Machine builders and small workshops keep asking our catalogue desk for a compact AC servo motor for feeders, labelling heads and bench machines. They already have 230 V drives in a cabinet. It has to bolt into a NEMA 23 place: 57.15 mm square flange, 38.1 mm pilot, four M5 or No. 10 screws on a 66.68 mm circle. Their pulleys want a 3/8 in shaft standing 30 mm out of the mounting face.

We'll sell it as 300 W: 0.57 N m continuous, 1.7 N m for two seconds, up to 5,000 rpm, bolted to a 250 x 250 x 6 mm aluminium plate in 40 °C air. Belts pull up to 90 N sideways, 5 mm from the shaft's end, and couplings push up to 65 N inward. Machines get hosed down, so IP65 with the cables on. There's 125 mm behind the mounting face, 55 mm above the shaft's axis before the cables go on, and 1.5 kg at most. The drives expect 2,048 lines a turn, an index and three commutation signals, all as RS-422 pairs on a 5 V supply, and they have an overtemperature input. Power and feedback come on separate cables that must lock and come off by hand. Spacings round bare live parts go by IEC 60664-1, pollution degree 2.

Figure on 3,000 a year. It's a middle-priced motor: cost matters, but it can't feel cheap. We're a small motor works. Nobody here winds coils by hand, and every tool has to earn its keep at that volume. Customers' fitters should be able to change the position sensor without touching the bearings.

**Design reasoning**

The rating comes first. 0.57 N m at 5,000 rpm (524 rad/s) is 298 W, so torque and speed agree with the 300 W on the label. The belt is the worst load on the shaft: 90 N, 25 mm in front of the mounting face. The heat has to leave through the flange into the customer's plate, so every watt I lose inside counts twice, once for the winding and once for the sensor's electronics.

**Torque inside a 57 mm square**

A 55 mm body with 2.5 mm of wall leaves a 50 mm stator. I give it a 27 mm bore and a 42 mm stack. The shear at the bore is then T / (2π r² L) = 0.57 / (2π x 0.0135² x 0.042), or 12 kPa continuous and 35 kPa at peak. Rare-earth magnets manage that without a fan. Ferrite gives about a third of the flux, so its stack would be near 126 mm, longer than the whole space behind the face.

A distributed winding has long overlapping end turns and at this volume is usually inserted by hand, which rules it out here. I put one coil on each of twelve teeth and wind it in place with a needle, through 2.5 mm slot mouths. Eight poles suit twelve teeth. Four poles would double the flux in the ring behind the slots, and I have only about 2.8 mm of iron there.

Each phase is four coils of 60 turns in 0.355 mm wire. At 110 mm a turn that is 26 m, or about 5.9 ohm hot. I estimate 0.46 N m/A. With about 0.03 N m of drag from iron, seal and bearings, that makes 1.3 A continuous and 3.8 A at peak. Copper loss is 3 x 1.3² x 5.9 = 30 W. The field alternates at 333 Hz, so the stator is 120 sheets of 0.35 mm M270-35A; 0.5 mm sheet would double the eddy loss. The rotor's flux is steady, and 84 sheets of 0.5 mm do there. Both steels come with bonding varnish, so the stacks need no rivets.

The magnets are 2.5 mm thick, glued between ribs and wrapped in glass tape, with 0.35 mm of running clearance. At full speed one pulls outward with 0.00315 x 0.0118 x 524² = 10 N, which is little for the glue. They stand in two rows turned 7.5 degrees apart. Twelve slots and eight poles cog every 15 degrees, so half of that cancels the main ripple.

**The shaft and its two bearings**

The front bearing is a 6000, fixed both ways: its outer ring between a shoulder and a keeper plate, its inner ring between the shaft's collar and a snap ring. The rear one is a 608 that floats, with 25 N from a wave washer. Fixing both would set the aluminium body's growth against the steel shaft's. The bearings' middles are 65.5 mm apart and the belt pulls 32 mm in front of the first, so the front bearing carries 90 x 97.5 / 65.5 = 134 N and the rear 44 N. The 6000 is rated at about 4.6 kN. Bending at the snap ring's groove, 9.6 mm across, is 90 x 28 / 87 = 29 MPa. Even tripled for the notch, that is modest beside the 250 MPa or so that 420 stainless stands in fatigue. I choose it because the output end is hosed.

**A body in three pieces**

One deep housing with the bearing wall inside would hide the rear of the winding, just where I have to join the power leads to the coils. So I split the body 69.5 mm behind the mounting face. The stator housing is an aluminium extrusion, bored from end to end, with the stator shrunk in by 0.08 mm. At 200 °C the bore grows about 0.2 mm and the stack slides in. The rear housing has a bearing wall, a deep room and a connector pad, too much to cut from solid 3,000 times a year, so it is die-cast. The flange is close to its bar's section and is turned from square bar, with no tool to pay for. These three weigh about 0.32 kg; in cast iron they would add over 0.5 kg and break the mass limit.

Four M3 x 70 screws run from counterbores in the mounting face into the rear housing, 5 mm into the thread. The corners of the body are relieved over its full length, so that the mounting screws can be reached from behind.

**A sensor that fitters can change**

A resolver would need a converter to make the drive's signals. I take an optical disc of 2,048 lines and a read head. At 5,000 rpm it gives 83.3 x 2,048 = 171 kHz, inside the head's 200 kHz. A small board with two line drivers makes the RS-422 pairs. I take the drivers in their 125 °C grade, because the 85 °C one would be about 4 °C short on a bare plate. They sit on the board's front, above the disc's hub.

It all sits behind the rear bearing. Ring, head, disc and board are built on the bench and come out as one: cover off, two plugs, two clamp screws and one screw in the shaft's end. The disc has 0.6 mm on each side in the head's slot. While the unit is off the shaft, the disc's hub meets the ring or the board after 0.4 mm, so end play alone can't bring the glass to the head. Pushed and tilted hard at once, it could still just touch, so the unit has to be handled with care.

**Sixteen wires, 325 volts and a hose**

Feedback needs twelve signal wires, two for the supply and two for the thermal switch. The cables must lock by hand, so I look at bayonet connectors. Shell size 10 of MIL-DTL-38999 series II stops at 13 pins. The cheaper MIL-DTL-26482 needs a larger shell for sixteen. Shell size 12 of series II carries 22 small pins, or eight power pins of 7.5 A, so both receptacles share one shell, gasket and screw pattern. Their centres are 36 mm apart, which leaves 9.8 mm between the plugs' coupling rings.

With a 325 V bus and overvoltage category II I need about 1.5 mm through air and 3.25 mm along the surface. From an outer power pin to the shell it is 7.7 - 4.32 - 0.51 = 2.87 mm through air, and 3.4 mm over the raised seal round the pin. Four of the eight pins stay idle to keep the phases apart.

The four power leads turn under the receptacle in a moulded bushing, and go down its spout past the edges of housing and stack. The feedback harness lies round the wall behind the board, with enough length to draw its plug out. The thermal switch lies on an end turn and opens at 130 °C.

Each spigot has an O-ring squeezed 21%. The receptacles' and the cover's gaskets are squeezed 20%, set by metal stops and not by the fitter's wrist. A lip seal closes the shaft.

**Putting it together**

The wound stator is shrunk into its housing first. Bushing and power receptacle follow, and the phases are joined from the open rear. Then come the rear housing, the flange with the rotor (guided on a fixture, because the magnets pull), the tie screws and the seal. The encoder goes on from behind. Direct current in two phases holds the rotor while the hub is turned and clamped, and curved slots in the ring trim the phase. The feedback harness and cover close it.

**Where it stands against the brief**

- NEMA 23 face: met, 57.15 mm square, 38.1 mm pilot, 66.68 mm circle. Shaft: met, 30 mm out of the face, and 9.52 mm across over the 27.5 mm that stand clear of the pilot.
- Length behind the face: met, 111.4 of 125 mm over the cover screws' heads. Height above the axis: met, 47.2 of 55 mm.
- Mass: met. The pieces add up to about 1.2 kg, and I declare 1.36 kg of the 1.5 kg allowed.
- 1.7 N m and 5,000 rpm: to be tested. I estimate 200 V of the drive's 230 V with both at once.
- 0.57 N m continuous: to be tested on a black plate, missed on a bare one. With 46 W of loss I expect about 90 °C in the winding and 78 °C at the encoder on a black plate. On bare aluminium the encoder comes to about 89 °C, over its sockets' 85 °C, so there I would allow only about 270 W. Before I release the motor as a 300 W type, the board's two sockets and their plugs must give way to a series rated for 105 °C, which may take more room on the board, and the read head must be cleared for 95 °C, which covers a tenth more rise than I estimate. The model still has the 85 °C sockets and their plugs.
- 90 N across and 65 N inward: met in shaft and bearings; both at once load the 6000 like 200 N, good for about 40,000 hours at 5,000 rpm. The inward push ends on the keeper's three M2 screws, at most 22 N each on top of their preload.
- IP65: to be tested.
- Drive signals and overtemperature contact: met. Locking cables: met. Off by hand: to be tried with 9.8 mm between the rings; if fingers don't fit, the receptacles must move apart.
- Spacings of bare live parts: not shown yet. For overvoltage category II, 2.87 mm and 3.4 mm at the worst pin would do. The second is only just over the 3.25 mm needed, so the receptacles' inside sizes must be checked against the supplier's sheet before tools are cut. Drives wired permanently to the mains usually count as category III, which needs 3 mm of air: the buyer must say which applies, and for III the power receptacle must change.
- Sensor change: met without touching the bearings, but the new one has to be phased again, which takes a supply and a scope.
- No hand winding: met. Cost: not costed, and whether die, moulds and punches pay at 3,000 a year needs quotes.

Two more compromises remain. The thermal switch catches slow overload only, so a stall is left to the drive's current limit. That stays open: 5.4 A standing in one phase heats it by about 18 °C a second, so the buyer must confirm that the drives cut back to 1.3 A after two seconds. And the pocket for the power leads leaves just 1 mm of housing over the stator. The shrink fit puts up to 110 MPa in the 2.5 mm wall and perhaps twice that here, near 6063-T6's yield. I must work this out before release, and raise the pad for a thicker floor if it fails.

design.py (build123d, millimetres) builds the pieces and their assembly, and ends with product, the parts list, where each made piece names the folder of its shop programs. Its other words: bodies: what moves as one, the first standing still; joins: how the copies of a body hold; joints: a tree, each at 0 in the pose drawn; flexible: thin and springy; cables: drawn only; order: each copy with the way it comes from, and how far; show: about six seconds of the product at work; stands: false if it is held, hung or bolted down; mounted: what a wall, door or bench holds; in_place: wound, tied or threaded where it sits; yearly: how many are made in a year; spec: the ratings, loads, sizes and flows of such a product; drives: what moves each axis. Part 1 of 2:

FILE: design.py
"""Brushless AC servo motor, 230 V class, NEMA 23 flange, with optical encoder and two bayonet receptacles.

Pieces on the motor's axis are built with z along it, toward the shaft end, and y up. Depths run back from the mounting face.
"""
import math

from build123d import *


# Outside
FLANGE, FLANGE_T, FLANGE_R = 57.15, 7, 3.5
MOUNT_CIRCLE, MOUNT_HOLE, PILOT_D, PILOT_H = 66.68, 5.3, 38.1, 2.5  # NEMA 23; the holes take No. 10 screws, or M5 (ISO 273 fine)
BODY, BODY_LENGTH, SEAM = 55, 110, 69.5
RELIEF, RELIEF_R, EDGE_R = 9.5, 5, 0.8
GROOVES, GROOVE_W = (10.9, 14.1), 0.8  # the outer pair runs along the foot of the pad
GROOVE_BALL, GROOVE_SHORT = 1, 2.3  # on top, the inner pair is milled where the rib was, and stops short of the pad
COVER_T, PRY_LONG, PRY_W, PRY_DEEP, PRY_AT = 3, 7, 2, 0.8, 26.8
GASKET_T, GASKET_FITTED = 1, 0.8  # 40 Shore A
COVER_GASKET_D, GASKET_SEAT_D = 52, 52.2  # the seat sets the squeeze, and the cover is screwed down on the metal round it
LABEL, LABEL_R, LABEL_AT = (40, 17, 0.1), 1.5, 34
AXIS_HEIGHT = FLANGE / 2
HOUSING_LENGTH = SEAM - FLANGE_T
REAR_LENGTH = BODY_LENGTH - SEAM - COVER_T

# Die castings
PAD_DRAFT, REAR_DRAFT, ROOM_DRAFT, CORE_DRAFT = 1.5, 0.5, 1.5, 3
TOP_RISE = 0.8  # the slide that forms the rear housing's pad cuts its top off level
REAR_INSET = REAR_LENGTH * math.tan(math.radians(REAR_DRAFT))
LEAD_IN = 0.4

# Tie screws, dowels and tapped holes
TIE_AT, TIE_HOLE, TIE_SINK_D, TIE_SINK, TIE_LENGTH = (14.5, 23.9), 3.4, 6, 4.5, 70
TIE_THREAD, TIE_DRILL = 6.5, 8.5
DOWEL_D, DOWEL_LENGTH, DOWEL_SLIP, DOWEL_DEEP = 2, 6, 2.2, 3.8  # the spigots centre, the dowels only clock
DOWEL_AT = (TIE_AT[0], -TIE_AT[1])
COVER_HOLE, COVER_THREAD, COVER_DRILL = 2.9, 7.5, 9.5
PAD_SCREW, PAD_THREAD, PAD_DRILL = 2.5, 6, 7  # blind; the screws go in 4.5
TAP_DRILL = {2: 1.6, 2.5: 2.05, 3: 2.5}
PITCH = {2: 0.4, 2.5: 0.45, 3: 0.5}

# Spigots and O-rings
STATOR_BORE, REAR_BORE, SPIGOT_PLAY = 50, 49, 0.03
FRONT_SPIGOT, REAR_SPIGOT, LEAD_RELIEF = 4, 3.5, 1.2
O_CORD, O_GROOVE_W, O_GROOVE_DEEP, O_FROM_FACE = 1.2, 1.6, 0.95, 1.6
FRONT_O_RING, REAR_O_RING = 48, 47

# Front bearing, seal and keeper
SEAL_D, SEAL_W = 18, 4
FRONT_BEARING, FRONT_BEARING_AT = (10, 26, 8), 3  # 6000
SEAL_LAND_D, SHIELD_RELIEF_D, SHIELD_RELIEF = 17, 23, 0.5
KEEPER_D, KEEPER_BORE, KEEPER_T, KEEPER_CIRCLE, KEEPER_HOLE, KEEPER_SINK = 48, 22.5, 2, 34, 2.4, 4.5
KEEPER_THREAD, KEEPER_DRILL, KEEPER_PINCH = 5, 6.5, 0.15
SNAP_GROOVE_D, SNAP_GROOVE_W, SNAP_T = 9.6, 1.1, 1  # DIN 471
KEEPER_AT = FRONT_BEARING_AT + FRONT_BEARING[2]

# Stator: 12 teeth, each with a needle-wound coil
# A coil side has 11.9 mm2 beside the needle's lane; its turns, 0.40 over the enamel, take 9.6 in square lay.
SLOTS, SHEETS, SHEET_T, TURNS, WIRE_D = 12, 120, 0.35, 60, 0.355
STATOR_D, GAP_D, TOOTH_W = 50.08, 27, 3.6
SLOT_MOUTH, SLOT_FROM, SLOT_TO, SLOT_R, SLOT_TIP_R = 2.5, 14.6, 22, 0.6, 0.5
PEG_CIRCLE, PEG_HOLE, PEG_D, PEG_H = 45.6, 1.6, 1.3, 1.5  # the pegs' play takes up the end insulator's shrinkage; its saddles centre it between the liners
STATOR_PIN_D, STATOR_PIN_LONG, STATOR_PIN_AT, NOTCH_W, NOTCH_DEEP, NOTCH_R = 1.5, 3, 21.5, 1.8, 1, 0.25
LINER_T, LINER_OUT, LINER_PLAY, WEDGE_W, WEDGE_T, SEPARATOR_T = 0.25, 2.25, 0.1, 3.3, 0.5, 1
INSULATOR_D, INSULATOR_T, SADDLE_R, CHEEK_H, CHEEK_T = 47.6, 1.2, 0.4, 2.4, 0.9
COIL_FROM, COIL_TO, COIL_BUILD, NEEDLE_LANE = 15.5, 21.1, 2.3, 1.4
WINDING_SHIELD_T, END_TURN_AIR = 0.5, 0.5  # in front of the end turns; behind them are 2 of air to the spigot
THERMAL_SWITCH, THERMAL_SWITCH_R, THERMAL_SWITCH_ANGLE = (4, 8, 2.4), 19, 135
STACK = SHEETS * SHEET_T
SADDLE_H = LINER_OUT + LINER_T
STACK_AT = KEEPER_AT + KEEPER_T + WINDING_SHIELD_T + END_TURN_AIR + COIL_BUILD + SADDLE_H
STACK_END = STACK_AT + STACK
COIL_END = STACK_END + SADDLE_H + COIL_BUILD
LINER_LONG = STACK + 2 * LINER_OUT
WEDGE_AT = SLOT_FROM + LINER_T
SEPARATOR_W = SLOT_TO - LINER_T - LINER_PLAY - WEDGE_AT - WEDGE_T
SLOT_ANGLE = 360 / SLOTS
FIRST_TOOTH = 90 - SLOT_ANGLE / 2  # a slot lies under the power receptacle

# Rotor: 8 poles in two skewed rows
POLES, SKEW, CORE_D, CORE_BORE, RIB_W, RIB_H, RIB_R = 8, 7.5, 21, 12, 1, 0.7, 0.3
MAGNET_T, MAGNET_ARC, BAND_T = 2.5, 39, 0.15
KEY, KEY_LONG, KEY_SEAT, KEYWAY_W, KEYWAY_DEEP, KEYWAY_R = 4, 40, 2.5, 4.05, 1.8, 0.25  # DIN 6885
BALANCE_D, BALANCE_T, BALANCE_CHAMFER = 26, 3, 0.3
CORE_SHEET_T = 0.5  # the rotor's flux is steady, so its sheets are thicker than the stator's
CORE_SHEETS = round(STACK / CORE_SHEET_T)

# Rear bearing and its wall
REAR_BEARING, REAR_BEARING_AT, WAVE_ROOM = (8, 22, 7), 69, 1.5  # 608
WAVE_D, WAVE_BORE, WAVE_T, WAVE_FREE = 21.6, 16, 0.2, 2.3
WALL_T, WALL_BORE, REAR_HUB_D, JOINT_ROOM_D, ENCODER_ROOM_D = 4, 14, 29, 45, 48
ROOM_STOCK, RING_SEAT = 0.2, 0.4
GROMMET_R, GROMMET_HOLE = 18.3, 4.5
BOSS_W, BOSS_H, SPOT_FACE, SPOT_FACE_DEEP = 7, 3, (10, 6), 0.4
EARTH_R, EARTH_ANGLE, LUG_T, LUG_LONG, LUG_SLANT, EARTH_WASHER_T = 18, -50, 0.8, 8.5, 170, 0.4
WALL_AT = REAR_BEARING_AT + REAR_BEARING[2] + WAVE_ROOM
RING_AT = WALL_AT + WALL_T

# Encoder
RING_D, RING_T, RING_BORE, RING_SPIGOT = 47, 5, 9, 2.5
CLAMP_R, CLAMP_SLOT, CLAMP_SWING = 19.5, 3, 8
RING_NOTCH_W, RING_NOTCH_FROM, RING_NOTCH_R = 12, 14.5, 3
HEAD_W, HEAD_LONG, HEAD_H, HEAD_NOSE, HEAD_R = 20.1, 13.7, 11.4, 9.5, 3.8
HEAD_LINE, HEAD_SCREWS, HEAD_BACK, HEAD_PEGS, HEAD_PEG_D, PEG_GROOVE, PEG_GROOVE_DEEP = 19.2, 15, 3.05, 5.8, 2, 2.05, 1
HEAD_SLOT_AT, HEAD_SLOT = 6.6, 1.8
HEAD_PINS, HEAD_PIN_PITCH, HEAD_PIN_LINE, HEAD_PIN_H, HEAD_PIN_HOLE = 8, 1.27, 21.8, 5.8, 0.65
DISC_D, DISC_BORE, DISC_T = 33, 10, 0.6
HUB_AT, HUB_D, HUB_BORE, HUB_BORE_DEEP, HUB_HOLE, HUB_CHAMFER = 80, 15, 6.35, 18, 3.4, 0.3  # it seats on the shaft's shoulder, which puts the disc in the middle of the head's slot
HUB_NOSE_D, HUB_TAIL_D, HUB_FLATS, HUB_FLATS_LONG, HUB_SCREW = 8.7, 8, 6, 2.5, 16
HUB_FLOAT = 0.4  # off the shaft, the hub meets ring or board before the disc, with 0.6 each side, meets the head
POST_R, POST_H = 20, 14
BOARD_D, BOARD_T, BOARD_TOP, BOARD_HOLE, BOARD_NOTCH_W, BOARD_NOTCH_FROM = 47, 1.6, 18.5, 2.7, 9, 16
SOCKET_DEEP, SOCKET_H, PLUG_OUT, WAY_PITCH = 4.3, 2.9, 2, 1  # JST SH
WAYS, HARNESS_WIRES, SOCKET_AT, THERMAL_SOCKET_AT = 20, 16, (0, -8.7), (-6, 10)
CHIP, CHIP_LEAD, CHIP_PITCH, CHIP_AT = (3.9, 9.9, 1.65), (6, 0.4, 0.25), 1.27, (4.5, 13.2)  # SO-16; on the board's front, clear of the hub's flange
HEAD_AT = RING_AT + RING_T
DISC_AT = HEAD_AT + HEAD_SLOT_AT + (HEAD_SLOT - DISC_T) / 2
BOARD_AT = HEAD_AT + POST_H
BOARD_BORE = HUB_TAIL_D + 2 * HUB_FLOAT
HUB_END = BOARD_AT + BOARD_T + HUB_FLATS_LONG

# Shaft
SHAFT_D, SHAFT_OUT = 9.52, 30  # 3/8 in
FLAT_LONG, FLAT_DEEP = 15, 0.5
END_TAPER, END_THREAD, END_DRILL, END_CENTRE_D = (0.6, 2), 9.5, 11.5, 3.8  # lead-in and M3 centre hole at the encoder end
JOURNAL_OUT, JOURNAL_FIT, CORE_FIT, HUB_PLAY = 2.5, 0.006, 0.02, 0.02
COLLAR_D, NECK_D, SHAFT_END, CENTRE_D, STEP_CHAMFER = 14, 11, 96, 2, 0.2
TAIL_D = REAR_BEARING[0] + JOURNAL_FIT - 2 * STEP_CHAMFER
SHAFT_STEPS = [  # diameter, from depth, to depth
    (SHAFT_D, -SHAFT_OUT, -JOURNAL_OUT),
    (FRONT_BEARING[0] + JOURNAL_FIT, -JOURNAL_OUT, KEEPER_AT),
    (COLLAR_D, KEEPER_AT, STACK_AT - BALANCE_T),
    (CORE_BORE + CORE_FIT, STACK_AT - BALANCE_T, STACK_END + BALANCE_T + 1),
    (NECK_D, STACK_END + BALANCE_T + 1, REAR_BEARING_AT),
    (REAR_BEARING[0] + JOURNAL_FIT, REAR_BEARING_AT, WALL_AT),
    (TAIL_D, WALL_AT, HUB_AT),
    (HUB_BORE - HUB_PLAY, HUB_AT, SHAFT_END),
]
UNGROUND = (COLLAR_D, NECK_D, TAIL_D)

# Receptacles: MS27508 box mount, MIL-DTL-38999 series II, shell size 12, the smallest that takes the 16 feedback wires; shells, pins and pads follow it
SHELL_FLANGE, SHELL_FLANGE_T, PAD_SCREWS, PAD_HOLE = 26.2, 1.5, 20.62, 3.05
BARREL_D, BARREL_BORE, BARREL_H, STUD_D, STUD_OUT, STUD_DOWN = 19.05, 15.4, 11.35, 2, 1.4, 2.5
SHELL_BACK_D, SHELL_BACK, INSERT_DOWN, PIN_DOWN, CRIMP_IN = 16.9, 4.7, 7.1, 1.3, 1.5
POWER_PIN_D, FEEDBACK_PIN_D = 1.02, 0.76  # contact sizes 20 and 22D
PIN_SEAL_H, PIN_SEAL_FOOT, PIN_SEAL_TOP = 0.8, 0.5, 0.2  # the raised seal round each pin
SHELL_H = SHELL_FLANGE_T + BARREL_H
INSERT_H = SHELL_H - INSERT_DOWN
PIN_BACK = SHELL_BACK - CRIMP_IN

# Pads
POWER_AT, FEEDBACK_AT = 55.5, 91.5  # the power pad ends just short of the seam
PAD_LONG, PAD_H, PAD_R, PAD_EDGE = 27, 6, 1.6, 0.3  # the power leads turn between the receptacle's back and the pocket's floor
POCKET_D, HARNESS_BORE, PAD_FOOT_D, GASKET_NOTCH_R, GASKET_BORE = 19.5, 18, 5, 2.6, 17.2
POCKET_FLOOR, SPOUT_HOLE, SPOUT_D, SPOUT_STRAIGHT, SPOUT_LONG = 26, 5.2, 4.9, 4, 2  # the power leads' way in, four abreast
BUSHING_WALL, BUSHING_PLAY, BUSHING_DRAFT, SPOUT_ROOT_R, SPOUT_LIP_R = 0.85, 0.2, 1, 0.25, 0.6
PAD_W = 2 * GROOVES[1] - GROOVE_W
GROOVE_END = POWER_AT - PAD_LONG / 2 - GROOVE_SHORT
SPOUT_AT = STACK_END + 2.5
SPOUT_OFFSET = POWER_AT - SPOUT_AT
GASKET_NOTCH = (SHELL_FLANGE - PAD_SCREWS) / 2 + GASKET_NOTCH_R
PAD_TOP = BODY / 2 + PAD_H
SHELL_AT = PAD_TOP + GASKET_FITTED

DOWN = (Align.CENTER, Align.CENTER, Align.MAX)
UP = (Align.CENTER, Align.CENTER, Align.MIN)


def polar(r, angle):
    return (r * math.cos(math.radians(angle)), r * math.sin(math.radians(angle)))


def circle_of(r, count, start=0):
    return [polar(r, start + 360 * k / count) for k in range(count)]


TIE_PLACES = circle_of(math.hypot(*TIE_AT), 4, math.degrees(math.atan2(TIE_AT[1], TIE_AT[0])))
MOUNT_PLACES = circle_of(MOUNT_CIRCLE / 2, 4, 45)
KEEPER_PLACES = circle_of(KEEPER_CIRCLE / 2, 3, 90)
PEG_PLACES = circle_of(PEG_CIRCLE / 2, 4)
PAD_PLACES = [(x * PAD_SCREWS / 2, y * PAD_SCREWS / 2) for x, y in ((1, 1), (-1, 1), (-1, -1), (1, -1))]
CLAMP_PLACES = circle_of(CLAMP_R, 2)
POST_PLACES = circle_of(POST_R, 4, 45)
CHIP_PLACES = [(side * CHIP_AT[0], CHIP_AT[1]) for side in (1, -1)]
HEAD_PLACES = [(side * HEAD_SCREWS / 2, -HEAD_LINE) for side in (1, -1)]
HEAD_PEG_PLACES = [(0, -HEAD_LINE), (0, HEAD_PEGS - HEAD_LINE)]
SPOT_FACE_AT = Rot(0, 0, EARTH_ANGLE) * Pos(EARTH_R, 0, SEAM - WALL_AT + BOSS_H - SPOT_FACE_DEEP) * Rot(0, 0, 90)
HEAD_PIN_PLACES = [((k - (HEAD_PINS - 1) / 2) * HEAD_PIN_PITCH, -HEAD_PIN_LINE) for k in range(HEAD_PINS)]
POWER_PINS = [*(polar(4.32, a) for a in (157.5, 90, 45, 0, -45, -90, -157.5)), (-1.12, 0)]  # MIL-STD-1560 insert 12-8, A to H
FEEDBACK_PINS = [*circle_of(5.15, 14, 180 / 14), *circle_of(3, 7), (0.75, 0)]  # MIL-STD-1560 insert 12-35


# Shared sketches and tools

def body_section(inset=0, top=BODY / 2):
    """The square with four relieved corners that runs the length of the body."""
    half = BODY / 2 - inset
    with BuildSketch() as section:
        with Locations((0, (top - half) / 2)):
            Rectangle(2 * half, top + half)
        with GridLocations(BODY, BODY, 2, 2):
            RectangleRounded(2 * (RELIEF + inset), 2 * (RELIEF + inset), RELIEF_R + inset, mode=Mode.SUBTRACT)
        fillet([v for v in section.vertices() if max(abs(v.X), abs(v.Y)) > half - 0.01], EDGE_R - inset)
    return section.sketch


def turned(points):
    """The half section through (radius, z) points, ready to revolve about z."""
    with BuildSketch(Plane.XZ) as half:
        with BuildLine():
            Polyline(*points, close=True)
        make_face()
    return half.sketch


def blind_hole(d, depth, thread=0, thread_depth=0):
    """A drilled hole with its 140 degree point, from z = 0 down; a thread is plain, at its major diameter."""
    mouth = [(thread / 2, 0), (thread / 2, -thread_depth), (d / 2, -thread_depth)] if thread else [(d / 2, 0)]
    with BuildPart() as hole:
        revolve(turned([(0, 0), *mouth, (d / 2, -depth), (0, -depth - d / 2 * math.tan(math.radians(20)))]), Axis.Z)
    return hole.part


def top_face(z):
    """Upright on the top face, at z along the axis."""
    return Pos(0, BODY / 2, z) * Rot(-90, 0, 0)


def pad_places(z):
    """On the pad's feet, where the screws of the receptacle at z go in."""
    return [top_face(z) * Pos(x, y, PAD_H + GASKET_FITTED) for x, y in PAD_PLACES]


def connector_pad(draft=0):
    """It is one with its housing. The receptacle is screwed down on its four bare feet, which set the gasket's squeeze and earth the shell."""
    with BuildPart() as pad:
        with BuildSketch():
            RectangleRounded(PAD_W, PAD_LONG, PAD_R)
        extrude(amount=PAD_H, taper=draft)
        chamfer(pad.edges().group_by(Axis.Z)[-1], PAD_EDGE)
        with BuildSketch(Plane.XY.offset(PAD_H)), Locations(*PAD_PLACES):
            Circle(PAD_FOOT_D / 2)
        extrude(amount=GASKET_FITTED, taper=2 * draft)
    return pad.part


def spigot_outline(bore, face, length, way):
    """(radius, z) along a spigot with its O-ring groove and lead-in, from its root at z = face."""
    r, root = (bore - SPIGOT_PLAY) / 2, bore / 2 - O_GROOVE_DEEP
    near, far = O_FROM_FACE - O_GROOVE_W / 2, O_FROM_FACE + O_GROOVE_W / 2
    steps = [(r, 0), (r, near), (root, near), (root, far), (r, far), (r, length - LEAD_IN), (r - LEAD_IN, length)]
    return [(x, face + way * s) for x, s in steps]


def slot_half_width(r, inset=0):
    """Half the width of a stator slot at r along its middle line."""
    half = math.radians(SLOT_ANGLE / 2)
    return r * math.tan(half) - (TOOTH_W / 2 + inset) / math.cos(half)


def slot_corners(inset=0):
    start, end = SLOT_FROM + inset, SLOT_TO - inset
    return [(start, -slot_half_width(start, inset)), (end, -slot_half_width(end, inset)), (end, slot_half_width(end, inset)), (start, slot_half_width(start, inset))]


def slot_section(inset=0):
    """A stator slot along +x, from the backs of the tooth tips to its bottom."""
    with BuildSketch() as slot:
        Polygon(*slot_corners(inset), align=None)
        fillet(slot.vertices().group_by(Axis.X)[-1], SLOT_R - inset)
        fillet(slot.vertices().group_by(Axis.X)[0], SLOT_TIP_R - inset)
    return slot.sketch


def joint_room():
    """The cored ring in front of the rear bearing wall, with the bosses of the earth screw and the two clamp screws standing in it; z = 0 at the seam."""
    floor, lean = SEAM - WALL_AT, math.tan(math.radians(CORE_DRAFT))
    mouth = REAR_SPIGOT + 1
    with BuildPart() as room:
        revolve(turned([(JOINT_ROOM_D / 2 + lean, mouth), (JOINT_ROOM_D / 2 - (REAR_SPIGOT - floor) * lean, floor), (REAR_HUB_D / 2, floor), (REAR_HUB_D / 2 - (mouth - floor) * lean, mouth)]), Axis.Z)
        fillet(room.edges().filter_by(GeomType.CIRCLE).group_by(Axis.Z)[0], 0.8)
        with BuildSketch(Plane.XY.offset(floor)):
            with Locations(*PolarLocations(EARTH_R, 1, EARTH_ANGLE), *PolarLocations(CLAMP_R, 2)):
                Rectangle(2 * BOSS_W, BOSS_W)
        extrude(amount=BOSS_H, taper=CORE_DRAFT, mode=Mode.SUBTRACT)
    return room.part


def encoder_room():
    """The cored room behind the rear bearing wall, as cast; z = 0 at the seam."""
    floor, mouth, lean, r = SEAM - RING_AT - RING_SEAT, -REAR_LENGTH - 1, math.tan(math.radians(ROOM_DRAFT)), ENCODER_ROOM_D / 2 - ROOM_STOCK
    with BuildPart() as room:
        revolve(turned([(0, floor), (r - (floor + REAR_LENGTH) * lean, floor), (r + lean, mouth), (0, mouth)]), Axis.Z)
        fillet(room.edges().filter_by(GeomType.CIRCLE).sort_by(Axis.Z)[-1], 0.8)
    return room.part


def harness_opening():
    """The cored hole through the rear pad; z = 0 at the seam."""
    with BuildPart() as opening:
        with BuildSketch(Plane(top_face(SEAM - FEEDBACK_AT)).offset(PAD_H)):
            Circle(HARNESS_BORE / 2)
        extrude(amount=-2 * PAD_H, taper=CORE_DRAFT)
    return opening.part


# Housing

def make_front_flange():
    seal_floor, seat = PILOT_H - SEAL_W, FRONT_BEARING[1] / 2
    back = KEEPER_PINCH - KEEPER_AT  # the bearing stands proud by more than its width's tolerance, so that the keeper grips it
    with BuildPart() as flange:
        with BuildSketch():
            RectangleRounded(FLANGE, FLANGE, FLANGE_R)
        extrude(amount=-FLANGE_T)
        revolve(turned([(0, 0), (PILOT_D / 2, 0), (PILOT_D / 2, PILOT_H - LEAD_IN), (PILOT_D / 2 - LEAD_IN, PILOT_H), (0, PILOT_H)]), Axis.Z)
        revolve(turned([(0, -FLANGE_T), *spigot_outline(STATOR_BORE, -FLANGE_T, FRONT_SPIGOT - KEEPER_PINCH, -1), (0, back)]), Axis.Z)
        revolve(turned([
            (0, PILOT_H), (SEAL_D / 2 + LEAD_IN, PILOT_H), (SEAL_D / 2, PILOT_H - LEAD_IN), (SEAL_D / 2, seal_floor), (SEAL_LAND_D / 2, seal_floor),
            (SEAL_LAND_D / 2, SHIELD_RELIEF - FRONT_BEARING_AT), (SHIELD_RELIEF_D / 2, SHIELD_RELIEF - FRONT_BEARING_AT), (SHIELD_RELIEF_D / 2, -FRONT_BEARING_AT),
            (seat, -FRONT_BEARING_AT), (seat, back + LEAD_IN), (seat + LEAD_IN, back), (0, back)]), Axis.Z, mode=Mode.SUBTRACT)
        with Locations(*MOUNT_PLACES):
            Hole(MOUNT_HOLE / 2)
        with Locations(*TIE_PLACES):
            CounterBoreHole(TIE_HOLE / 2, TIE_SINK_D / 2, TIE_SINK)
        with Locations(*[(x, y, back) for x, y in KEEPER_PLACES]):
            add(blind_hole(TAP_DRILL[2], KEEPER_DRILL, 2, KEEPER_THREAD), rotation=(180, 0, 0), mode=Mode.SUBTRACT)
        with Locations((*DOWEL_AT, -FLANGE_T)):
            add(blind_hole(DOWEL_D, DOWEL_DEEP), rotation=(180, 0, 0), mode=Mode.SUBTRACT)
    return flange.part


def housing_section():
    """The outside of the extrusion, with four grooves in each face; on top, the pad's rib stands over the inner two."""
    with BuildSketch() as section:
        add(body_section())
        with PolarLocations(BODY / 2, 4), Locations(*[(0, side * at) for at in GROOVES for side in (1, -1)]):
            Circle(GROOVE_W / 2, mode=Mode.SUBTRACT)
        with Locations((0, BODY / 2)):
            Rectangle(PAD_W, GROOVE_W, align=(Align.CENTER, Align.MAX))
    return section.sketch


def milled_groove():
    """The sweep of a ball mill from the stator housing's front face toward the pad."""
    end = FLANGE_T - GROOVE_END
    with BuildPart() as groove:
        with BuildSketch(Plane.YZ), Locations((0, end / 2)):
            SlotCenterToCenter(-end, GROOVE_BALL, rotation=90)
            split(bisect_by=Plane.YZ)
        revolve(axis=Axis.Z)
    return groove.part


def make_stator_housing():
    front, rear, shoulder = STATOR_BORE / 2, REAR_BORE / 2, FLANGE_T - STACK_END
    with BuildPart() as housing:
        extrude(housing_section(), amount=-HOUSING_LENGTH)
        revolve(turned([
            (0, 0), (front + LEAD_IN, 0), (front, -LEAD_IN), (front, shoulder), (rear, shoulder),
            (rear, LEAD_IN - HOUSING_LENGTH), (rear + LEAD_IN, -HOUSING_LENGTH), (0, -HOUSING_LENGTH)]), Axis.Z, mode=Mode.SUBTRACT)
        with Locations(*TIE_PLACES):
            Hole(TIE_HOLE / 2)
        with Locations(Pos(*DOWEL_AT, 0), Pos(*DOWEL_AT, -HOUSING_LENGTH) * Rot(180, 0, 0)):
            add(blind_hole(DOWEL_SLIP, DOWEL_DEEP), mode=Mode.SUBTRACT)
        with Locations(top_face(FLANGE_T - POWER_AT)):
            add(connector_pad())
        with Locations(*[(side * GROOVES[0], (BODY + GROOVE_BALL - GROOVE_W) / 2) for side in (1, -1)]):
            add(milled_groove(), mode=Mode.SUBTRACT)
        with BuildSketch(Plane.XZ.offset(-POCKET_FLOOR)), Locations((0, FLANGE_T - POWER_AT)):
            Circle(POCKET_D / 2)
        extrude(amount=-BODY, mode=Mode.SUBTRACT)
        with BuildSketch(Plane.XZ), Locations((0, FLANGE_T - SPOUT_AT)):
            SlotCenterToCenter(SPOUT_STRAIGHT, SPOUT_HOLE)
        extrude(amount=-BODY, mode=Mode.SUBTRACT)
        with Locations(*pad_places(FLANGE_T - POWER_AT)):
            add(blind_hole(TAP_DRILL[PAD_SCREW], PAD_DRILL, PAD_SCREW, PAD_THREAD), mode=Mode.SUBTRACT)
        with BuildSketch(Plane.YZ), Locations((0, FLANGE_T - STATOR_PIN_AT)):
            Circle(STATOR_PIN_D / 2)  # under the label
        extrude(amount=BODY, mode=Mode.SUBTRACT)
    return housing.part


def rear_shell(front=0, rear=0):
    """The drafted outside of the rear housing as cast, with its pad, and with stock on its two ends."""
    grow = front * math.tan(math.radians(REAR_DRAFT))
    with BuildPart() as shell:
        with BuildSketch(Plane.XY.offset(front).rotated((0, 180, 0))):
            add(body_section(-grow, BODY / 2 + TOP_RISE + grow))
        extrude(amount=front + REAR_LENGTH + rear, taper=REAR_DRAFT)
        split(bisect_by=Plane.XZ.offset(-BODY / 2))
        with Locations(top_face(SEAM - FEEDBACK_AT)):
            add(connector_pad(PAD_DRAFT))
        add(harness_opening(), mode=Mode.SUBTRACT)
    return shell.part


def make_rear_housing():
    seat, hub, wall, ring = REAR_BEARING[1] / 2, SEAM - REAR_BEARING_AT, SEAM - WALL_AT, SEAM - RING_AT
    room, gasket = ENCODER_ROOM_D / 2, GASKET_FITTED - REAR_LENGTH
    with BuildPart() as housing:
        add(rear_shell())
        revolve(turned([(0, 0), *spigot_outline(REAR_BORE, 0, REAR_SPIGOT, 1), (0, REAR_SPIGOT)]), Axis.Z)
        add(joint_room(), mode=Mode.SUBTRACT)
        with Locations((0, 0, REAR_SPIGOT)):
            Cone(JOINT_ROOM_D / 2 - 1, JOINT_ROOM_D / 2 + LEAD_RELIEF, LEAD_RELIEF + 1, align=DOWN, mode=Mode.SUBTRACT)  # clear of the power leads
        revolve(turned([
            (0, REAR_SPIGOT), (REAR_HUB_D / 2, REAR_SPIGOT), (REAR_HUB_D / 2, hub), (seat + LEAD_IN, hub), (seat, hub - LEAD_IN), (seat, wall), (WALL_BORE / 2, wall),
            (WALL_BORE / 2, ring + LEAD_IN), (WALL_BORE / 2 + LEAD_IN, ring), (room, ring), (room, gasket),
            (GASKET_SEAT_D / 2, gasket), (GASKET_SEAT_D / 2, -REAR_LENGTH), (0, -REAR_LENGTH)]), Axis.Z, mode=Mode.SUBTRACT)
        with Locations(*TIE_PLACES):
            add(blind_hole(TAP_DRILL[3], TIE_DRILL, 3, TIE_THREAD), mode=Mode.SUBTRACT)
        with Locations(DOWEL_AT):
            add(blind_hole(DOWEL_D, DOWEL_DEEP), mode=Mode.SUBTRACT)
        with Locations(*[(x, y, -REAR_LENGTH) for x, y in TIE_PLACES]):
            add(blind_hole(TAP_DRILL[2.5], COVER_DRILL, 2.5, COVER_THREAD), rotation=(180, 0, 0), mode=Mode.SUBTRACT)
        with Locations((0, GROMMET_R)):
            Hole(GROMMET_HOLE / 2)
        with BuildSketch(SPOT_FACE_AT):
            SlotOverall(*SPOT_FACE)  # bare metal under the earth lug
        extrude(amount=BOSS_H, mode=Mode.SUBTRACT)
        with Locations(polar(EARTH_R, EARTH_ANGLE)):
            Hole(3 / 2)
        with Locations(*CLAMP_PLACES):
            Hole(2.5 / 2)
        with Locations(*pad_places(SEAM - FEEDBACK_AT)):
            add(blind_hole(TAP_DRILL[PAD_SCREW], PAD_DRILL, PAD_SCREW, PAD_THREAD), mode=Mode.SUBTRACT)
        with BuildSketch(Plane.XY.offset(-REAR_LENGTH)):
            with PolarLocations(PRY_AT, 2):
                SlotOverall(PRY_LONG, PRY_W, rotation=90)
        extrude(amount=PRY_DEEP, mode=Mode.SUBTRACT)
    return housing.part


def make_rear_cover():
    with BuildPart() as cover:
        extrude(body_section(REAR_INSET), amount=COVER_T)
        with Locations(*TIE_PLACES):
            Hole(COVER_HOLE / 2)
    return cover.part


def make_cover_gasket():
    with BuildPart() as gasket:
        Cylinder(COVER_GASKET_D / 2, GASKET_T, align=UP)
        Hole(ENCODER_ROOM_D / 2)
    return gasket.part


def bushing_body(inset=0):
    """Cup and spout of the lead bushing, rim down; with an inset, the room inside them."""
    deep, lean = PAD_TOP - POCKET_FLOOR, math.tan(math.radians(BUSHING_DRAFT))
    cup = (POCKET_D - BUSHING_PLAY) / 2 - inset
    with BuildPart() as body:
        Cone(cup, cup - (deep - inset) * lean, deep - inset, align=UP)
        fillet(body.edges().sort_by(Axis.Z)[-1], BUSHING_WALL + 0.3 - inset)
        with BuildSketch(), Locations((SPOUT_OFFSET, 0)):
            SlotCenterToCenter(SPOUT_STRAIGHT, SPOUT_D - 2 * inset, rotation=90)
        extrude(amount=deep + SPOUT_LONG, taper=BUSHING_DRAFT)
        floor = body.faces().filter_by(Axis.Z).sort_by(Axis.Z)[1]
        fillet(floor.edges().sort_by(SortBy.LENGTH)[:-1], SPOUT_LIP_R if inset else SPOUT_ROOT_R)
    return body.part


def make_lead_bushing():
    """It lines the pocket under the power receptacle, and its spout takes the leads past the edges of housing and stack."""
    with BuildPart() as bushing:
        add(bushing_body())
        add(bushing_body(BUSHING_WALL), mode=Mode.SUBTRACT)
    return bushing.part


def make_connector_gasket():
    """Its corners are cut away round the pad's feet."""
    with BuildPart() as gasket:
        with BuildSketch():
            Rectangle(SHELL_FLANGE, SHELL_FLANGE)
            with GridLocations(SHELL_FLANGE, SHELL_FLANGE, 2, 2):
                RectangleRounded(2 * GASKET_NOTCH, 2 * GASKET_NOTCH, GASKET_NOTCH_R, mode=Mode.SUBTRACT)
        extrude(amount=GASKET_T)
        Hole(GASKET_BORE / 2)
    return gasket.part


def make_rating_label():
    with BuildPart() as label:
        with BuildSketch():
            RectangleRounded(*LABEL[:2], LABEL_R)
        extrude(amount=LABEL[2])
    return label.part


def make_bearing_keeper():
    with BuildPart() as keeper:
        Cylinder(KEEPER_D / 2, KEEPER_T, align=UP)
        Hole(KEEPER_BORE / 2)
        with Locations(*[(x, y, KEEPER_T) for x, y in KEEPER_PLACES]):
            CounterSinkHole(KEEPER_HOLE / 2, KEEPER_SINK / 2, counter_sink_angle=90)
    return keeper.part


def make_winding_shield():
    """Self-adhesive; it covers the keeper and its screws in front of the end turns, and passes over the rotor."""
    with BuildPart() as shield:
        Cylinder(KEEPER_D / 2, WINDING_SHIELD_T, align=UP)
        Hole(GAP_D / 2)
    return shield.part


# Stator

def stator_slot():
    """One slot of the lamination with its mouth, along +x."""
    with BuildSketch() as slot:
        add(slot_section())
        with Locations((GAP_D / 2, 0)):
            Rectangle(3, SLOT_MOUTH)
    return slot.sketch


def make_stator_lamination():
    with BuildPart() as sheet:
        with BuildSketch():
            Circle(STATOR_D / 2)
            Circle(GAP_D / 2, mode=Mode.SUBTRACT)
            with PolarLocations(0, SLOTS, SLOT_ANGLE / 2):
                add(stator_slot(), mode=Mode.SUBTRACT)
            with Locations(*PEG_PLACES):
                Circle(PEG_HOLE / 2, mode=Mode.SUBTRACT)
            with PolarLocations(STATOR_D / 2, 1, -FIRST_TOOTH):
                RectangleRounded(2 * NOTCH_DEEP, NOTCH_W, NOTCH_R, mode=Mode.SUBTRACT)  # it runs along the housing's pin, which clocks the stack as it is shrunk in
        extrude(amount=SHEET_T)
    return sheet.part


def insulator_tooth():
    """The saddle over one tooth's end, between the ends of two liners, with the two cheeks that keep the coil on it."""
    inner, outer, width = COIL_FROM - 0.05, COIL_TO + 0.05, TOOTH_W - LINER_PLAY
    with BuildPart() as tooth:
        with Locations(((inner + outer) / 2, 0)):
            Box(outer - inner, width, SADDLE_H, align=UP)
        fillet(tooth.edges().filter_by(Axis.X).group_by(Axis.Z)[-1], SADDLE_R)
        with Locations((inner - CHEEK_T / 2, 0), (outer + CHEEK_T / 2, 0)):
            Box(CHEEK_T, width, SADDLE_H + CHEEK_H, align=UP)
        with Locations((outer, 0)):
            Box(PEG_CIRCLE / 2 + 0.3 - outer, width, INSULATOR_T, align=(Align.MIN, Align.CENTER, Align.MIN))
    return tooth.part


def make_end_insulator():
    with BuildPart() as insulator:
        with BuildSketch():
            Circle(INSULATOR_D / 2)
            RegularPolygon(SLOT_TO + LINER_PLAY, SLOTS, major_radius=False, mode=Mode.SUBTRACT)
        extrude(amount=INSULATOR_T)
        with PolarLocations(0, SLOTS):
            add(insulator_tooth())
        with Locations(*PEG_PLACES):
            Cylinder(PEG_D / 2, PEG_H, align=DOWN)
    return insulator.part


def make_slot_liner():
    """Its lips cover the backs of the tooth tips, and it stands out of the stack at both ends."""
    with BuildPart() as liner:
        with BuildSketch():
            add(slot_section())
            add(slot_section(LINER_T), mode=Mode.SUBTRACT)
            with Locations((SLOT_FROM, 0)):
                Rectangle(4 * LINER_T, NEEDLE_LANE, mode=Mode.SUBTRACT)
        extrude(amount=LINER_LONG)
    return liner.part


def make_slot_wedge():
    """It lies on the liner's lips."""
    with BuildPart() as wedge:
        Box(LINER_LONG, WEDGE_W, WEDGE_T, align=UP)
    return wedge.part


def make_phase_separator():
    """It stands on the wedge, in the needle's lane between the two coils of a slot."""
    with BuildPart() as separator:
        Box(LINER_LONG, SEPARATOR_W, SEPARATOR_T, align=UP)
    return separator.part


def make_coil():
    """The turns round the tooth that lies along +x, as one solid that fills each slot up to the needle's lane."""
    ends, half = STACK + 2 * SADDLE_H, math.radians(SLOT_ANGLE / 2)
    with BuildPart() as coil:
        for r in (COIL_FROM, COIL_TO):
            with BuildSketch(Plane.YZ.offset(r)):
                RectangleRounded(2 * r * math.tan(half) - NEEDLE_LANE / math.cos(half), ends + 2 * COIL_BUILD, LINER_T + COIL_BUILD)
        loft(ruled=True)
        with BuildSketch(Plane.YZ):
            RectangleRounded(TOOTH_W + 2 * LINER_T, ends, LINER_T)
        extrude(amount=SLOT_TO, mode=Mode.SUBTRACT)
    return coil.part


def make_thermal_switch():
    with BuildPart() as switch:
        Box(*THERMAL_SWITCH, align=DOWN)
        fillet(switch.edges().filter_by(Axis.Y), 0.6)
    return switch.part


# Rotor

def shaft_outline(stock=0):
    """(radius, z) from the output end to the encoder end, with stock on the ground steps; each of these has a lead-in on the side away from the collar."""
    points = []
    for d, start, end in SHAFT_STEPS:
        r, lead = d / 2 + stock, (LEAD_IN if start == -SHAFT_OUT else STEP_CHAMFER) + stock
        if d in UNGROUND:
            points += [(d / 2, -start), (d / 2, -end)]
        elif end <= KEEPER_AT:
            points += [(max(r - lead, points[-1][0] if points else 0), -start), (r, -start - lead), (r, -end)]
        elif end == SHAFT_END:
            points += [(r, -start), (r, END_TAPER[1] * (1 + stock / END_TAPER[0]) - end), (d / 2 - END_TAPER[0], -end)]
        else:
            points += [(r, -start), (r, lead - end), (r - lead, -end)]
    return [p for k, p in enumerate(points) if not k or math.dist(p, points[k - 1]) > 0.001]


def make_shaft():
    centre, end_centre = (d / 2 / math.tan(math.radians(30)) for d in (CENTRE_D, END_CENTRE_D))
    with BuildPart() as shaft:
        revolve(turned([(0, SHAFT_OUT - centre), (CENTRE_D / 2, SHAFT_OUT), *shaft_outline(), (END_CENTRE_D / 2, -SHAFT_END), (0, end_centre - SHAFT_END)]), Axis.Z)
        with Locations((0, 0, -SHAFT_END)):
            add(blind_hole(TAP_DRILL[3], END_DRILL, 3, END_THREAD), rotation=(180, 0, 0), mode=Mode.SUBTRACT)
        with BuildSketch(Plane.XY.offset(-FRONT_BEARING_AT)):
            Circle(COLLAR_D / 2)
            Circle(SNAP_GROOVE_D / 2, mode=Mode.SUBTRACT)
        extrude(amount=SNAP_GROOVE_W, mode=Mode.SUBTRACT)
        with Locations((0, SHAFT_D / 2, SHAFT_OUT)):
            Box(SHAFT_D, 2 * FLAT_DEEP, 2 * FLAT_LONG, mode=Mode.SUBTRACT)
        with BuildSketch(Plane.XZ.offset(KEY_SEAT - CORE_BORE / 2)):
            with Locations((0, -STACK_AT - STACK / 2)):
                SlotOverall(KEY_LONG, KEY, rotation=90)
        extrude(amount=-KEY, mode=Mode.SUBTRACT)
    return shaft.part


def make_rotor_lamination():
    """The poles stand half the skew off the keyway, so that the rear half of the stack, turned over, gives the whole skew."""
    with BuildPart() as sheet:
        with BuildSketch():
            Circle(CORE_D / 2)
            with PolarLocations(CORE_D / 2, POLES, 180 / POLES - SKEW / 2):
                RectangleRounded(2 * RIB_H, RIB_W, RIB_R)
            Circle(CORE_BORE / 2, mode=Mode.SUBTRACT)
            with Locations((0, CORE_BORE / 2)):
                RectangleRounded(KEYWAY_W, 2 * KEYWAY_DEEP, KEYWAY_R, mode=Mode.SUBTRACT)
        extrude(amount=CORE_SHEET_T)
    return sheet.part


def make_magnet():
    with BuildPart() as magnet:
        with BuildSketch(Plane.XZ.rotated((0, 0, -MAGNET_ARC / 2))):
            with Locations((CORE_D / 2, 0)):
                Rectangle(MAGNET_T, STACK / 2, align=Align.MIN)
        revolve(axis=Axis.Z, revolution_arc=MAGNET_ARC)
    return magnet.part


def make_rotor_band():
    with BuildPart() as band:
        Cylinder(CORE_D / 2 + MAGNET_T + BAND_T, STACK, align=UP)
        Hole(CORE_D / 2 + MAGNET_T)
    return band.part


def make_balance_plate():
    with BuildPart() as plate:
        Cylinder(BALANCE_D / 2, BALANCE_T, align=UP)
        Hole(CORE_BORE / 2)
        chamfer(plate.edges().filter_by(GeomType.CIRCLE).group_by(Axis.Z)[-1], BALANCE_CHAMFER)
    return plate.part


# Encoder

def make_encoder_ring():
    """It carries read head and board, and turns on its spigot to trim the encoder's phase. Its open notch passes the thermal switch's leads."""
    with BuildPart() as ring:
        Cylinder(RING_D / 2, RING_T, align=DOWN)
        Cylinder((WALL_BORE - SPIGOT_PLAY) / 2, RING_SPIGOT, align=UP)
        chamfer(ring.edges().sort_by(Axis.Z)[-1], LEAD_IN)
        Hole(RING_BORE / 2)
        with BuildSketch():
            with PolarLocations(0, 2):
                SlotArc(Edge.make_circle(CLAMP_R, start_angle=-CLAMP_SWING, end_angle=CLAMP_SWING), CLAMP_SLOT)
            with Locations((0, RING_NOTCH_FROM + RING_D / 2)):
                RectangleRounded(RING_NOTCH_W, RING_D, RING_NOTCH_R)
            with Locations(*POST_PLACES, *HEAD_PLACES):
                Circle(2.5 / 2)
        extrude(amount=-RING_T, mode=Mode.SUBTRACT)
        with BuildSketch(Plane.XY.offset(-RING_T)):
            SlotCenterPoint((0, -RING_D / 2), HEAD_PEG_PLACES[1], PEG_GROOVE)  # the head's pegs slide in along it, with the disc in place
        extrude(amount=PEG_GROOVE_DEEP, mode=Mode.SUBTRACT)
    return ring.part


def hub_outline():
    """(radius, z) along the nose that runs in the ring, the disc's spigot, the flange behind the disc, and the tail that stands through the board."""
    nose, spigot, tail = HUB_NOSE_D / 2, (DISC_BORE - SPIGOT_PLAY) / 2, HUB_TAIL_D / 2
    step, seat, collar, end = (HUB_AT - depth for depth in (HEAD_AT + HUB_FLOAT, DISC_AT + DISC_T, BOARD_AT - HUB_FLOAT, HUB_END))
    return [(nose - HUB_CHAMFER, 0), (nose, -HUB_CHAMFER), (nose, step), (spigot - STEP_CHAMFER, step), (spigot, step - STEP_CHAMFER), (spigot, seat),
            (HUB_D / 2, seat), (HUB_D / 2, collar), (tail, collar), (tail, end + HUB_CHAMFER), (tail - HUB_CHAMFER, end)]


def make_disc_hub():
    """A key on the tail's flats guides it onto the shaft and turns it to any angle, to phase the disc; one screw in the shaft's end then clamps it."""
    length = HUB_END - HUB_AT
    with BuildPart() as hub:
        revolve(turned([(0, -HUB_BORE / 2 - HUB_CHAMFER), (HUB_BORE / 2 + HUB_CHAMFER, 0), *hub_outline(), (0, -length)]), Axis.Z)
        add(blind_hole(HUB_BORE, HUB_BORE_DEEP), mode=Mode.SUBTRACT)
        Hole(HUB_HOLE / 2)
        with Locations((0, 0, -length)), PolarLocations((HUB_FLATS + HUB_TAIL_D) / 2, 2, 90):
            Box(HUB_TAIL_D, HUB_TAIL_D, HUB_FLATS_LONG, align=UP, mode=Mode.SUBTRACT)
    return hub.part


def make_code_disc():
    with BuildPart() as disc:
        Cylinder(DISC_D / 2, DISC_T, align=DOWN)
        Hole(DISC_BORE / 2)
    return disc.part


def make_read_head():
    back = -HEAD_LINE - HEAD_BACK
    nose = back + HEAD_LONG
    shoulder = nose - (HEAD_W - HEAD_NOSE) / 2 * math.tan(math.radians(53))
    with BuildPart() as head:
        with BuildSketch() as plan:
            Polygon((-HEAD_W / 2, back), (HEAD_W / 2, back), (HEAD_W / 2, shoulder), (HEAD_NOSE / 2, nose), (-HEAD_NOSE / 2, nose), (-HEAD_W / 2, shoulder), align=None)
            fillet(plan.vertices().group_by(Axis.Y)[0], HEAD_R)
            with Locations(*HEAD_PLACES):
                Circle(2.8 / 2, mode=Mode.SUBTRACT)
        extrude(amount=-HEAD_H)
        with Locations((0, 0, -HEAD_SLOT_AT)):
            Box(HEAD_W, DISC_D + 1, HEAD_SLOT, align=DOWN, mode=Mode.SUBTRACT)
        with Locations(*HEAD_PEG_PLACES):
            Cylinder(HEAD_PEG_D / 2, 0.8, align=UP)
        with Locations(*[(x, y, -HEAD_H) for x, y in HEAD_PIN_PLACES]):
            Cylinder(0.25, HEAD_PIN_H, align=DOWN)
    return head.part


def board_outline():
    """Cut away at the top for the harness, and at the sides for the driver that clamps the encoder ring."""
    with BuildSketch() as outline:
        Circle(BOARD_D / 2)
        with Locations((0, BOARD_TOP + BOARD_D / 2)):
            Rectangle(BOARD_D, BOARD_D, mode=Mode.SUBTRACT)
        with PolarLocations(BOARD_NOTCH_FROM + BOARD_D / 2, 2):
            RectangleRounded(BOARD_D, BOARD_NOTCH_W, 2, mode=Mode.SUBTRACT)
    return outline.sketch


def make_line_driver_board():
    with BuildPart() as board:
        extrude(board_outline(), amount=BOARD_T)
        Hole(BOARD_BORE / 2)
        with Locations(*POST_PLACES):
            Hole(BOARD_HOLE / 2)
        with Locations(*HEAD_PIN_PLACES):
            Hole(HEAD_PIN_HOLE / 2)
    return board.part


def make_driver_chip():
    with BuildPart() as chip:
        with Locations((0, 0, 0.1)):
            Box(*CHIP, align=UP)
        with GridLocations(CHIP_PITCH, CHIP_PITCH, 1, 8):
            Box(*CHIP_LEAD, align=UP)
    return chip.part


def make_socket(ways):
    width = (ways + 2) * WAY_PITCH
    with BuildPart() as socket:
        Box(width, SOCKET_DEEP, SOCKET_H, align=UP)
        with Locations((0, 0.7, 0.4)):
            Box(width - 1.4, SOCKET_DEEP, SOCKET_H - 0.8, align=UP, mode=Mode.SUBTRACT)
    return socket.part


def make_plug(ways):
    width = (ways + 2) * WAY_PITCH
    with BuildPart() as plug:
        with Locations((0, 0.35, 0.4)):
            Box(width - 1.4, SOCKET_DEEP - 0.7, SOCKET_H - 0.8, align=UP)
        with Locations((0, (SOCKET_DEEP + PLUG_OUT) / 2, 0.1)):
            Box(width, PLUG_OUT, SOCKET_H - 0.1, align=UP)
    return plug.part

# Receptacles

def make_receptacle_shell():
    with BuildPart() as shell:
        with BuildSketch():
            RectangleRounded(SHELL_FLANGE, SHELL_FLANGE, (SHELL_FLANGE - PAD_SCREWS) / 2)
        extrude(amount=SHELL_FLANGE_T)
        fillet(shell.edges().group_by(Axis.Z)[-1], 0.3)
        Cylinder(BARREL_D / 2, SHELL_H, align=UP)
        chamfer(shell.edges().sort_by(Axis.Z)[-1], 0.2)
        Cylinder(SHELL_BACK_D / 2, SHELL_BACK, align=DOWN)
        with Locations((0, 0, SHELL_H - STUD_DOWN)), PolarLocations(BARREL_D / 2, 3, 60):
            Cylinder(STUD_D / 2, 2 * STUD_OUT, rotation=(0, 90, 0))  # bayonet studs
        with BuildSketch(Plane.XY.offset(INSERT_H)):
            Circle(BARREL_BORE / 2)
            for angle, width in ((0, 2.6), (105, 1.3), (140, 1.3), (215, 1.3), (265, 1.3)):  # master keyway and four minor ones
                with PolarLocations(BARREL_BORE / 2, 1, 180 - angle):
                    Rectangle(1, width)
        extrude(amount=SHELL_H, mode=Mode.SUBTRACT)
        Hole(BARREL_BORE / 2)
        with Locations(*PAD_PLACES):
            Hole(PAD_HOLE / 2)
    return shell.part


def make_receptacle_insert(pins, pin_d):
    with BuildPart() as insert:
        Cylinder(BARREL_BORE / 2, INSERT_H, align=UP)
        Cylinder(BARREL_BORE / 2, SHELL_BACK, align=DOWN)
        with Locations((0, 0, INSERT_H)), Locations(*pins):
            Cone(pin_d / 2 + PIN_SEAL_FOOT, pin_d / 2 + PIN_SEAL_TOP, PIN_SEAL_H, align=UP)
        with Locations((0, 0, -SHELL_BACK)), Locations(*pins):
            Cylinder(pin_d, CRIMP_IN, align=UP, mode=Mode.SUBTRACT)  # the wires' holes
        with Locations(*pins):
            Hole(pin_d / 2)
    return insert.part


def make_receptacle_pin(d):
    with BuildPart() as pin:
        with Locations((0, 0, -PIN_BACK)):
            Cylinder(d / 2, PIN_BACK + SHELL_H - PIN_DOWN, align=UP)
        fillet(pin.edges().sort_by(Axis.Z)[-1], 0.4 * d)
    return pin.part


# Standard parts

def make_inner_ring(bore, outside, width):
    with BuildPart() as ring:
        Cylinder((bore + 0.32 * (outside - bore)) / 2, width, align=UP)
        Hole(bore / 2)
        with Locations((0, 0, width / 2)):
            Torus((bore + outside) / 4, 0.15 * (outside - bore) + 0.03, mode=Mode.SUBTRACT)  # raceway
    return ring.part


def make_outer_ring(bore, outside, width):
    with BuildPart() as ring:
        Cylinder(outside / 2, width, align=UP)
        chamfer(ring.edges().filter_by(GeomType.CIRCLE), 0.3)
        Hole((bore + 0.32 * (outside - bore)) / 2 + 0.3)
        with Locations((0, 0, width / 2)):
            Torus((bore + outside) / 4, 0.15 * (outside - bore))  # the row of balls
    return ring.part


def make_snap_ring():
    with BuildPart() as ring:
        with BuildSketch():
            with Locations((0, -0.4)):
                Circle(6.2)
            with Locations((1.8, 6.3), (-1.8, 6.3)):
                Circle(1.5)
                Circle(0.7, mode=Mode.SUBTRACT)
            Circle(SNAP_GROOVE_D / 2, mode=Mode.SUBTRACT)
            with Locations((0, 6)):
                Rectangle(0.8, 6, mode=Mode.SUBTRACT)
        extrude(amount=SNAP_T)
    return ring.part


def make_wave_washer():
    """Three waves, at the free height."""
    rise, steps = (WAVE_FREE - WAVE_T) / 2, 24
    with BuildPart() as washer:
        for half in (0, 180):
            for k in range(steps + 1):
                angle = half + 180 * k / steps
                with BuildSketch(Plane.XZ.rotated((0, 0, angle))):
                    with Locations(((WAVE_D + WAVE_BORE) / 4, rise * math.cos(math.radians(3 * angle)))):
                        Rectangle((WAVE_D - WAVE_BORE) / 2, WAVE_T)
            loft()
    return washer.part


def make_shaft_seal():
    bore, outside = FRONT_BEARING[0] / 2, SEAL_D / 2
    with BuildPart() as seal:
        revolve(turned([
            (outside, 0), (outside, SEAL_W - 0.3), (outside - 0.3, SEAL_W), (bore + 1.4, SEAL_W), (bore, SEAL_W - 0.5), (bore, SEAL_W - 0.8), (bore + 0.7, SEAL_W - 1.4),
            (bore - 0.2, 1.1), (bore + 0.6, 0.3), (bore + 1.7, 0.3), (bore + 1.7, SEAL_W - 1.2), (outside - 1.2, SEAL_W - 1.2), (outside - 1.2, 0)]), Axis.Z)
    return seal.part


def make_o_ring(bore):
    with BuildPart() as ring:
        Torus((bore + O_CORD) / 2, O_CORD / 2)
    return ring.part


def make_grommet():
    neck, lip = GROMMET_HOLE / 2, GROMMET_HOLE / 2 + 0.7
    with BuildPart() as grommet:
        revolve(turned([(1, 1), (lip - 0.5, 1), (lip, 0), (neck, 0), (neck, -WALL_T), (lip, -WALL_T), (lip - 0.5, -WALL_T - 1), (1, -WALL_T - 1)]), Axis.Z)
    return grommet.part


def make_earth_lug():
    with BuildPart() as lug:
        Cylinder(2.75, LUG_T, align=UP)
        with Locations((0, LUG_LONG / 2)):
            Box(2.2, LUG_LONG, LUG_T, align=UP)
        with Locations((0, LUG_LONG - 2, 1.3)):
            Cylinder(1.3, 4, rotation=(90, 0, 0))  # crimp barrel
        Hole(1.6)
    return lug.part


def make_earth_washer():
    with BuildPart() as washer:
        Cylinder(3, EARTH_WASHER_T, align=UP)
        Hole(1.6)
    return washer.part


def make_rotor_key():
    with BuildPart() as key:
        with BuildSketch():
            SlotOverall(KEY_LONG, KEY)
        extrude(amount=KEY)
    return key.part


def make_stator_pin():
    with BuildPart() as pin:
        Cylinder(STATOR_PIN_D / 2, STATOR_PIN_LONG, align=UP)
        chamfer(pin.edges().filter_by(GeomType.CIRCLE), 0.15)
    return pin.part


def make_dowel():
    with BuildPart() as dowel:
        Cylinder(DOWEL_D / 2, DOWEL_LENGTH, align=UP)
        chamfer(dowel.edges().filter_by(GeomType.CIRCLE), 0.2)
    return dowel.part


def make_standoff():
    with BuildPart() as post:
        with BuildSketch():
            RegularPolygon(2, 6, major_radius=False)
        extrude(amount=POST_H)
        Cylinder(2.5 / 2, 4, align=DOWN)
        with Locations((0, 0, POST_H)):
            Hole(2.5 / 2, 7)
    return post.part


def make_screw(d, length, head, key):
    """head: (radius, z) round the head; key: across the flats of its socket."""
    top = head[-1][1]
    with BuildPart() as screw:
        revolve(turned([(0, -length), (0.38 * d, -length), (d / 2, 0.12 * d - length), *head, (0, top)]), Axis.Z)
        with BuildSketch(Plane.XY.offset(top)):
            RegularPolygon(key / 2, 6, major_radius=False)
        extrude(amount=-0.45 * d, mode=Mode.SUBTRACT)
    return screw.part


def make_cap_screw(d, length, head_d, key):
    return make_screw(d, length, [(d / 2, 0), (head_d / 2, 0), (head_d / 2, 0.9 * d), (head_d / 2 - 0.1 * d, d)], key)


def make_button_screw(length):
    return make_screw(2.5, length, [(1.25, 0), (2.35, 0), (2.35, 0.2), (2.15, 0.55), (1.65, 1.05), (0.95, 1.4)], 1.5)


def make_keeper_screw():
    return make_screw(2, 6, [(1, -1.24), (2.24, 0)], 1.3)


def make_hub_screw():
    return make_screw(3, HUB_SCREW, [(1.5, 0), (2.85, 0), (2.85, 0.25), (2.6, 0.66), (2, 1.25), (1.2, 1.65)], 2)


# Places

MOTOR = Pos(0, 0, AXIS_HEIGHT) * Plane.YZ.location


def at(depth, place=(0, 0), angle=0):
    """On or beside the axis, facing the shaft end."""
    return MOTOR * Pos(*place, -depth) * Rot(0, 0, angle)


def back(depth, place=(0, 0), angle=0):
    """On or beside the axis, facing the rear."""
    return at(depth, place, angle) * Rot(0, 180, 0)


def on_top(depth, height, place=(0, 0)):
    """Upright over the axis."""
    return Pos(place[0] - depth, place[1], AXIS_HEIGHT + height)


TEETH = [FIRST_TOOTH - k * SLOT_ANGLE for k in range(SLOTS)]
RECEPTACLES = (POWER_AT, FEEDBACK_AT)
MAGNET_ANGLES = [(row - 0.5) * SKEW + 360 * k / POLES for row in (0, 1) for k in range(POLES)]
SLOT_PLACES = [at(STACK_AT + STACK / 2, angle=a + SLOT_ANGLE / 2) for a in TEETH]
SWITCH_COIL = TEETH.index(THERMAL_SWITCH_ANGLE - 360) + 1
LUG_AT = WALL_AT - BOSS_H + SPOT_FACE_DEEP

if __name__ == "__main__":
    stator_sheet, rotor_sheet, insulator, liner, wedge = make_stator_lamination(), make_rotor_lamination(), make_end_insulator(), make_slot_liner(), make_slot_wedge()
    coil, separator, magnet, plate, gasket, shell = make_coil(), make_phase_separator(), make_magnet(), make_balance_plate(), make_connector_gasket(), make_receptacle_shell()
    power_pin, feedback_pin, dowel, standoff, chip = make_receptacle_pin(POWER_PIN_D), make_receptacle_pin(FEEDBACK_PIN_D), make_dowel(), make_standoff(), make_driver_chip()
    tie_screw, connector_screw, keeper_screw = make_cap_screw(3, TIE_LENGTH, 5.5, 2.5), make_cap_screw(PAD_SCREW, 6, 4.5, 2), make_keeper_screw()
    head_screw, clamp_screw, board_screw, cover_screw = make_button_screw(16), make_button_screw(10), make_button_screw(6), make_button_screw(8)
    assembly = Compound(children=[
        at(FLANGE_T) * make_stator_housing(),  # Stator housing-1
        at(0) * make_front_flange(),  # Front flange-1
        at(SEAM) * make_rear_housing(),  # Rear housing-1
        at(BODY_LENGTH) * make_rear_cover(),  # Rear cover-1
        at(SEAM + REAR_LENGTH - GASKET_FITTED + GASKET_T) * make_cover_gasket(),  # Cover gasket-1
        *[back(BODY_LENGTH, p) * cover_screw for p in TIE_PLACES],  # Cover screw
        *[at(TIE_SINK, p) * tie_screw for p in TIE_PLACES],  # Tie screw
        *[at(face + DOWEL_LENGTH / 2, DOWEL_AT) * dowel for face in (FLANGE_T, SEAM)],  # Dowel
        at(FLANGE_T + O_FROM_FACE) * make_o_ring(FRONT_O_RING),  # Front O-ring-1
        at(SEAM - O_FROM_FACE) * make_o_ring(REAR_O_RING),  # Rear O-ring-1
        at(SEAL_W - PILOT_H) * make_shaft_seal(),  # Shaft seal-1
        Pos(-LABEL_AT, BODY / 2, AXIS_HEIGHT) * Rot(-90, 0, 0) * make_rating_label(),  # Rating label-1
        *[at(STACK_END - k * SHEET_T, angle=FIRST_TOOTH) * stator_sheet for k in range(SHEETS)],  # Stator lamination
        at(STATOR_PIN_AT, (STATOR_D / 2 - NOTCH_DEEP + 0.1, 0)) * Rot(0, 90, 0) * make_stator_pin(),  # Stator pin-1
        *[at(STACK_END + LINER_OUT, angle=a + SLOT_ANGLE / 2) * liner for a in TEETH],  # Slot liner
        *[place * insulator for place in (at(STACK_AT, angle=FIRST_TOOTH), back(STACK_END, angle=FIRST_TOOTH))],  # End insulator
        *[at(STACK_AT + STACK / 2, angle=a) * coil for a in TEETH],  # Coil
        *[place * Pos(WEDGE_AT, 0, 0) * Rot(0, 90, 0) * wedge for place in SLOT_PLACES],  # Slot wedge
        *[place * Pos(WEDGE_AT + WEDGE_T + SEPARATOR_W / 2, -SEPARATOR_T / 2, 0) * Plane.ZX.location * separator for place in SLOT_PLACES],  # Phase separator
        at(COIL_END, polar(THERMAL_SWITCH_R, THERMAL_SWITCH_ANGLE), THERMAL_SWITCH_ANGLE) * make_thermal_switch(),  # Thermal switch-1
        at(0) * make_shaft(),  # Shaft-1
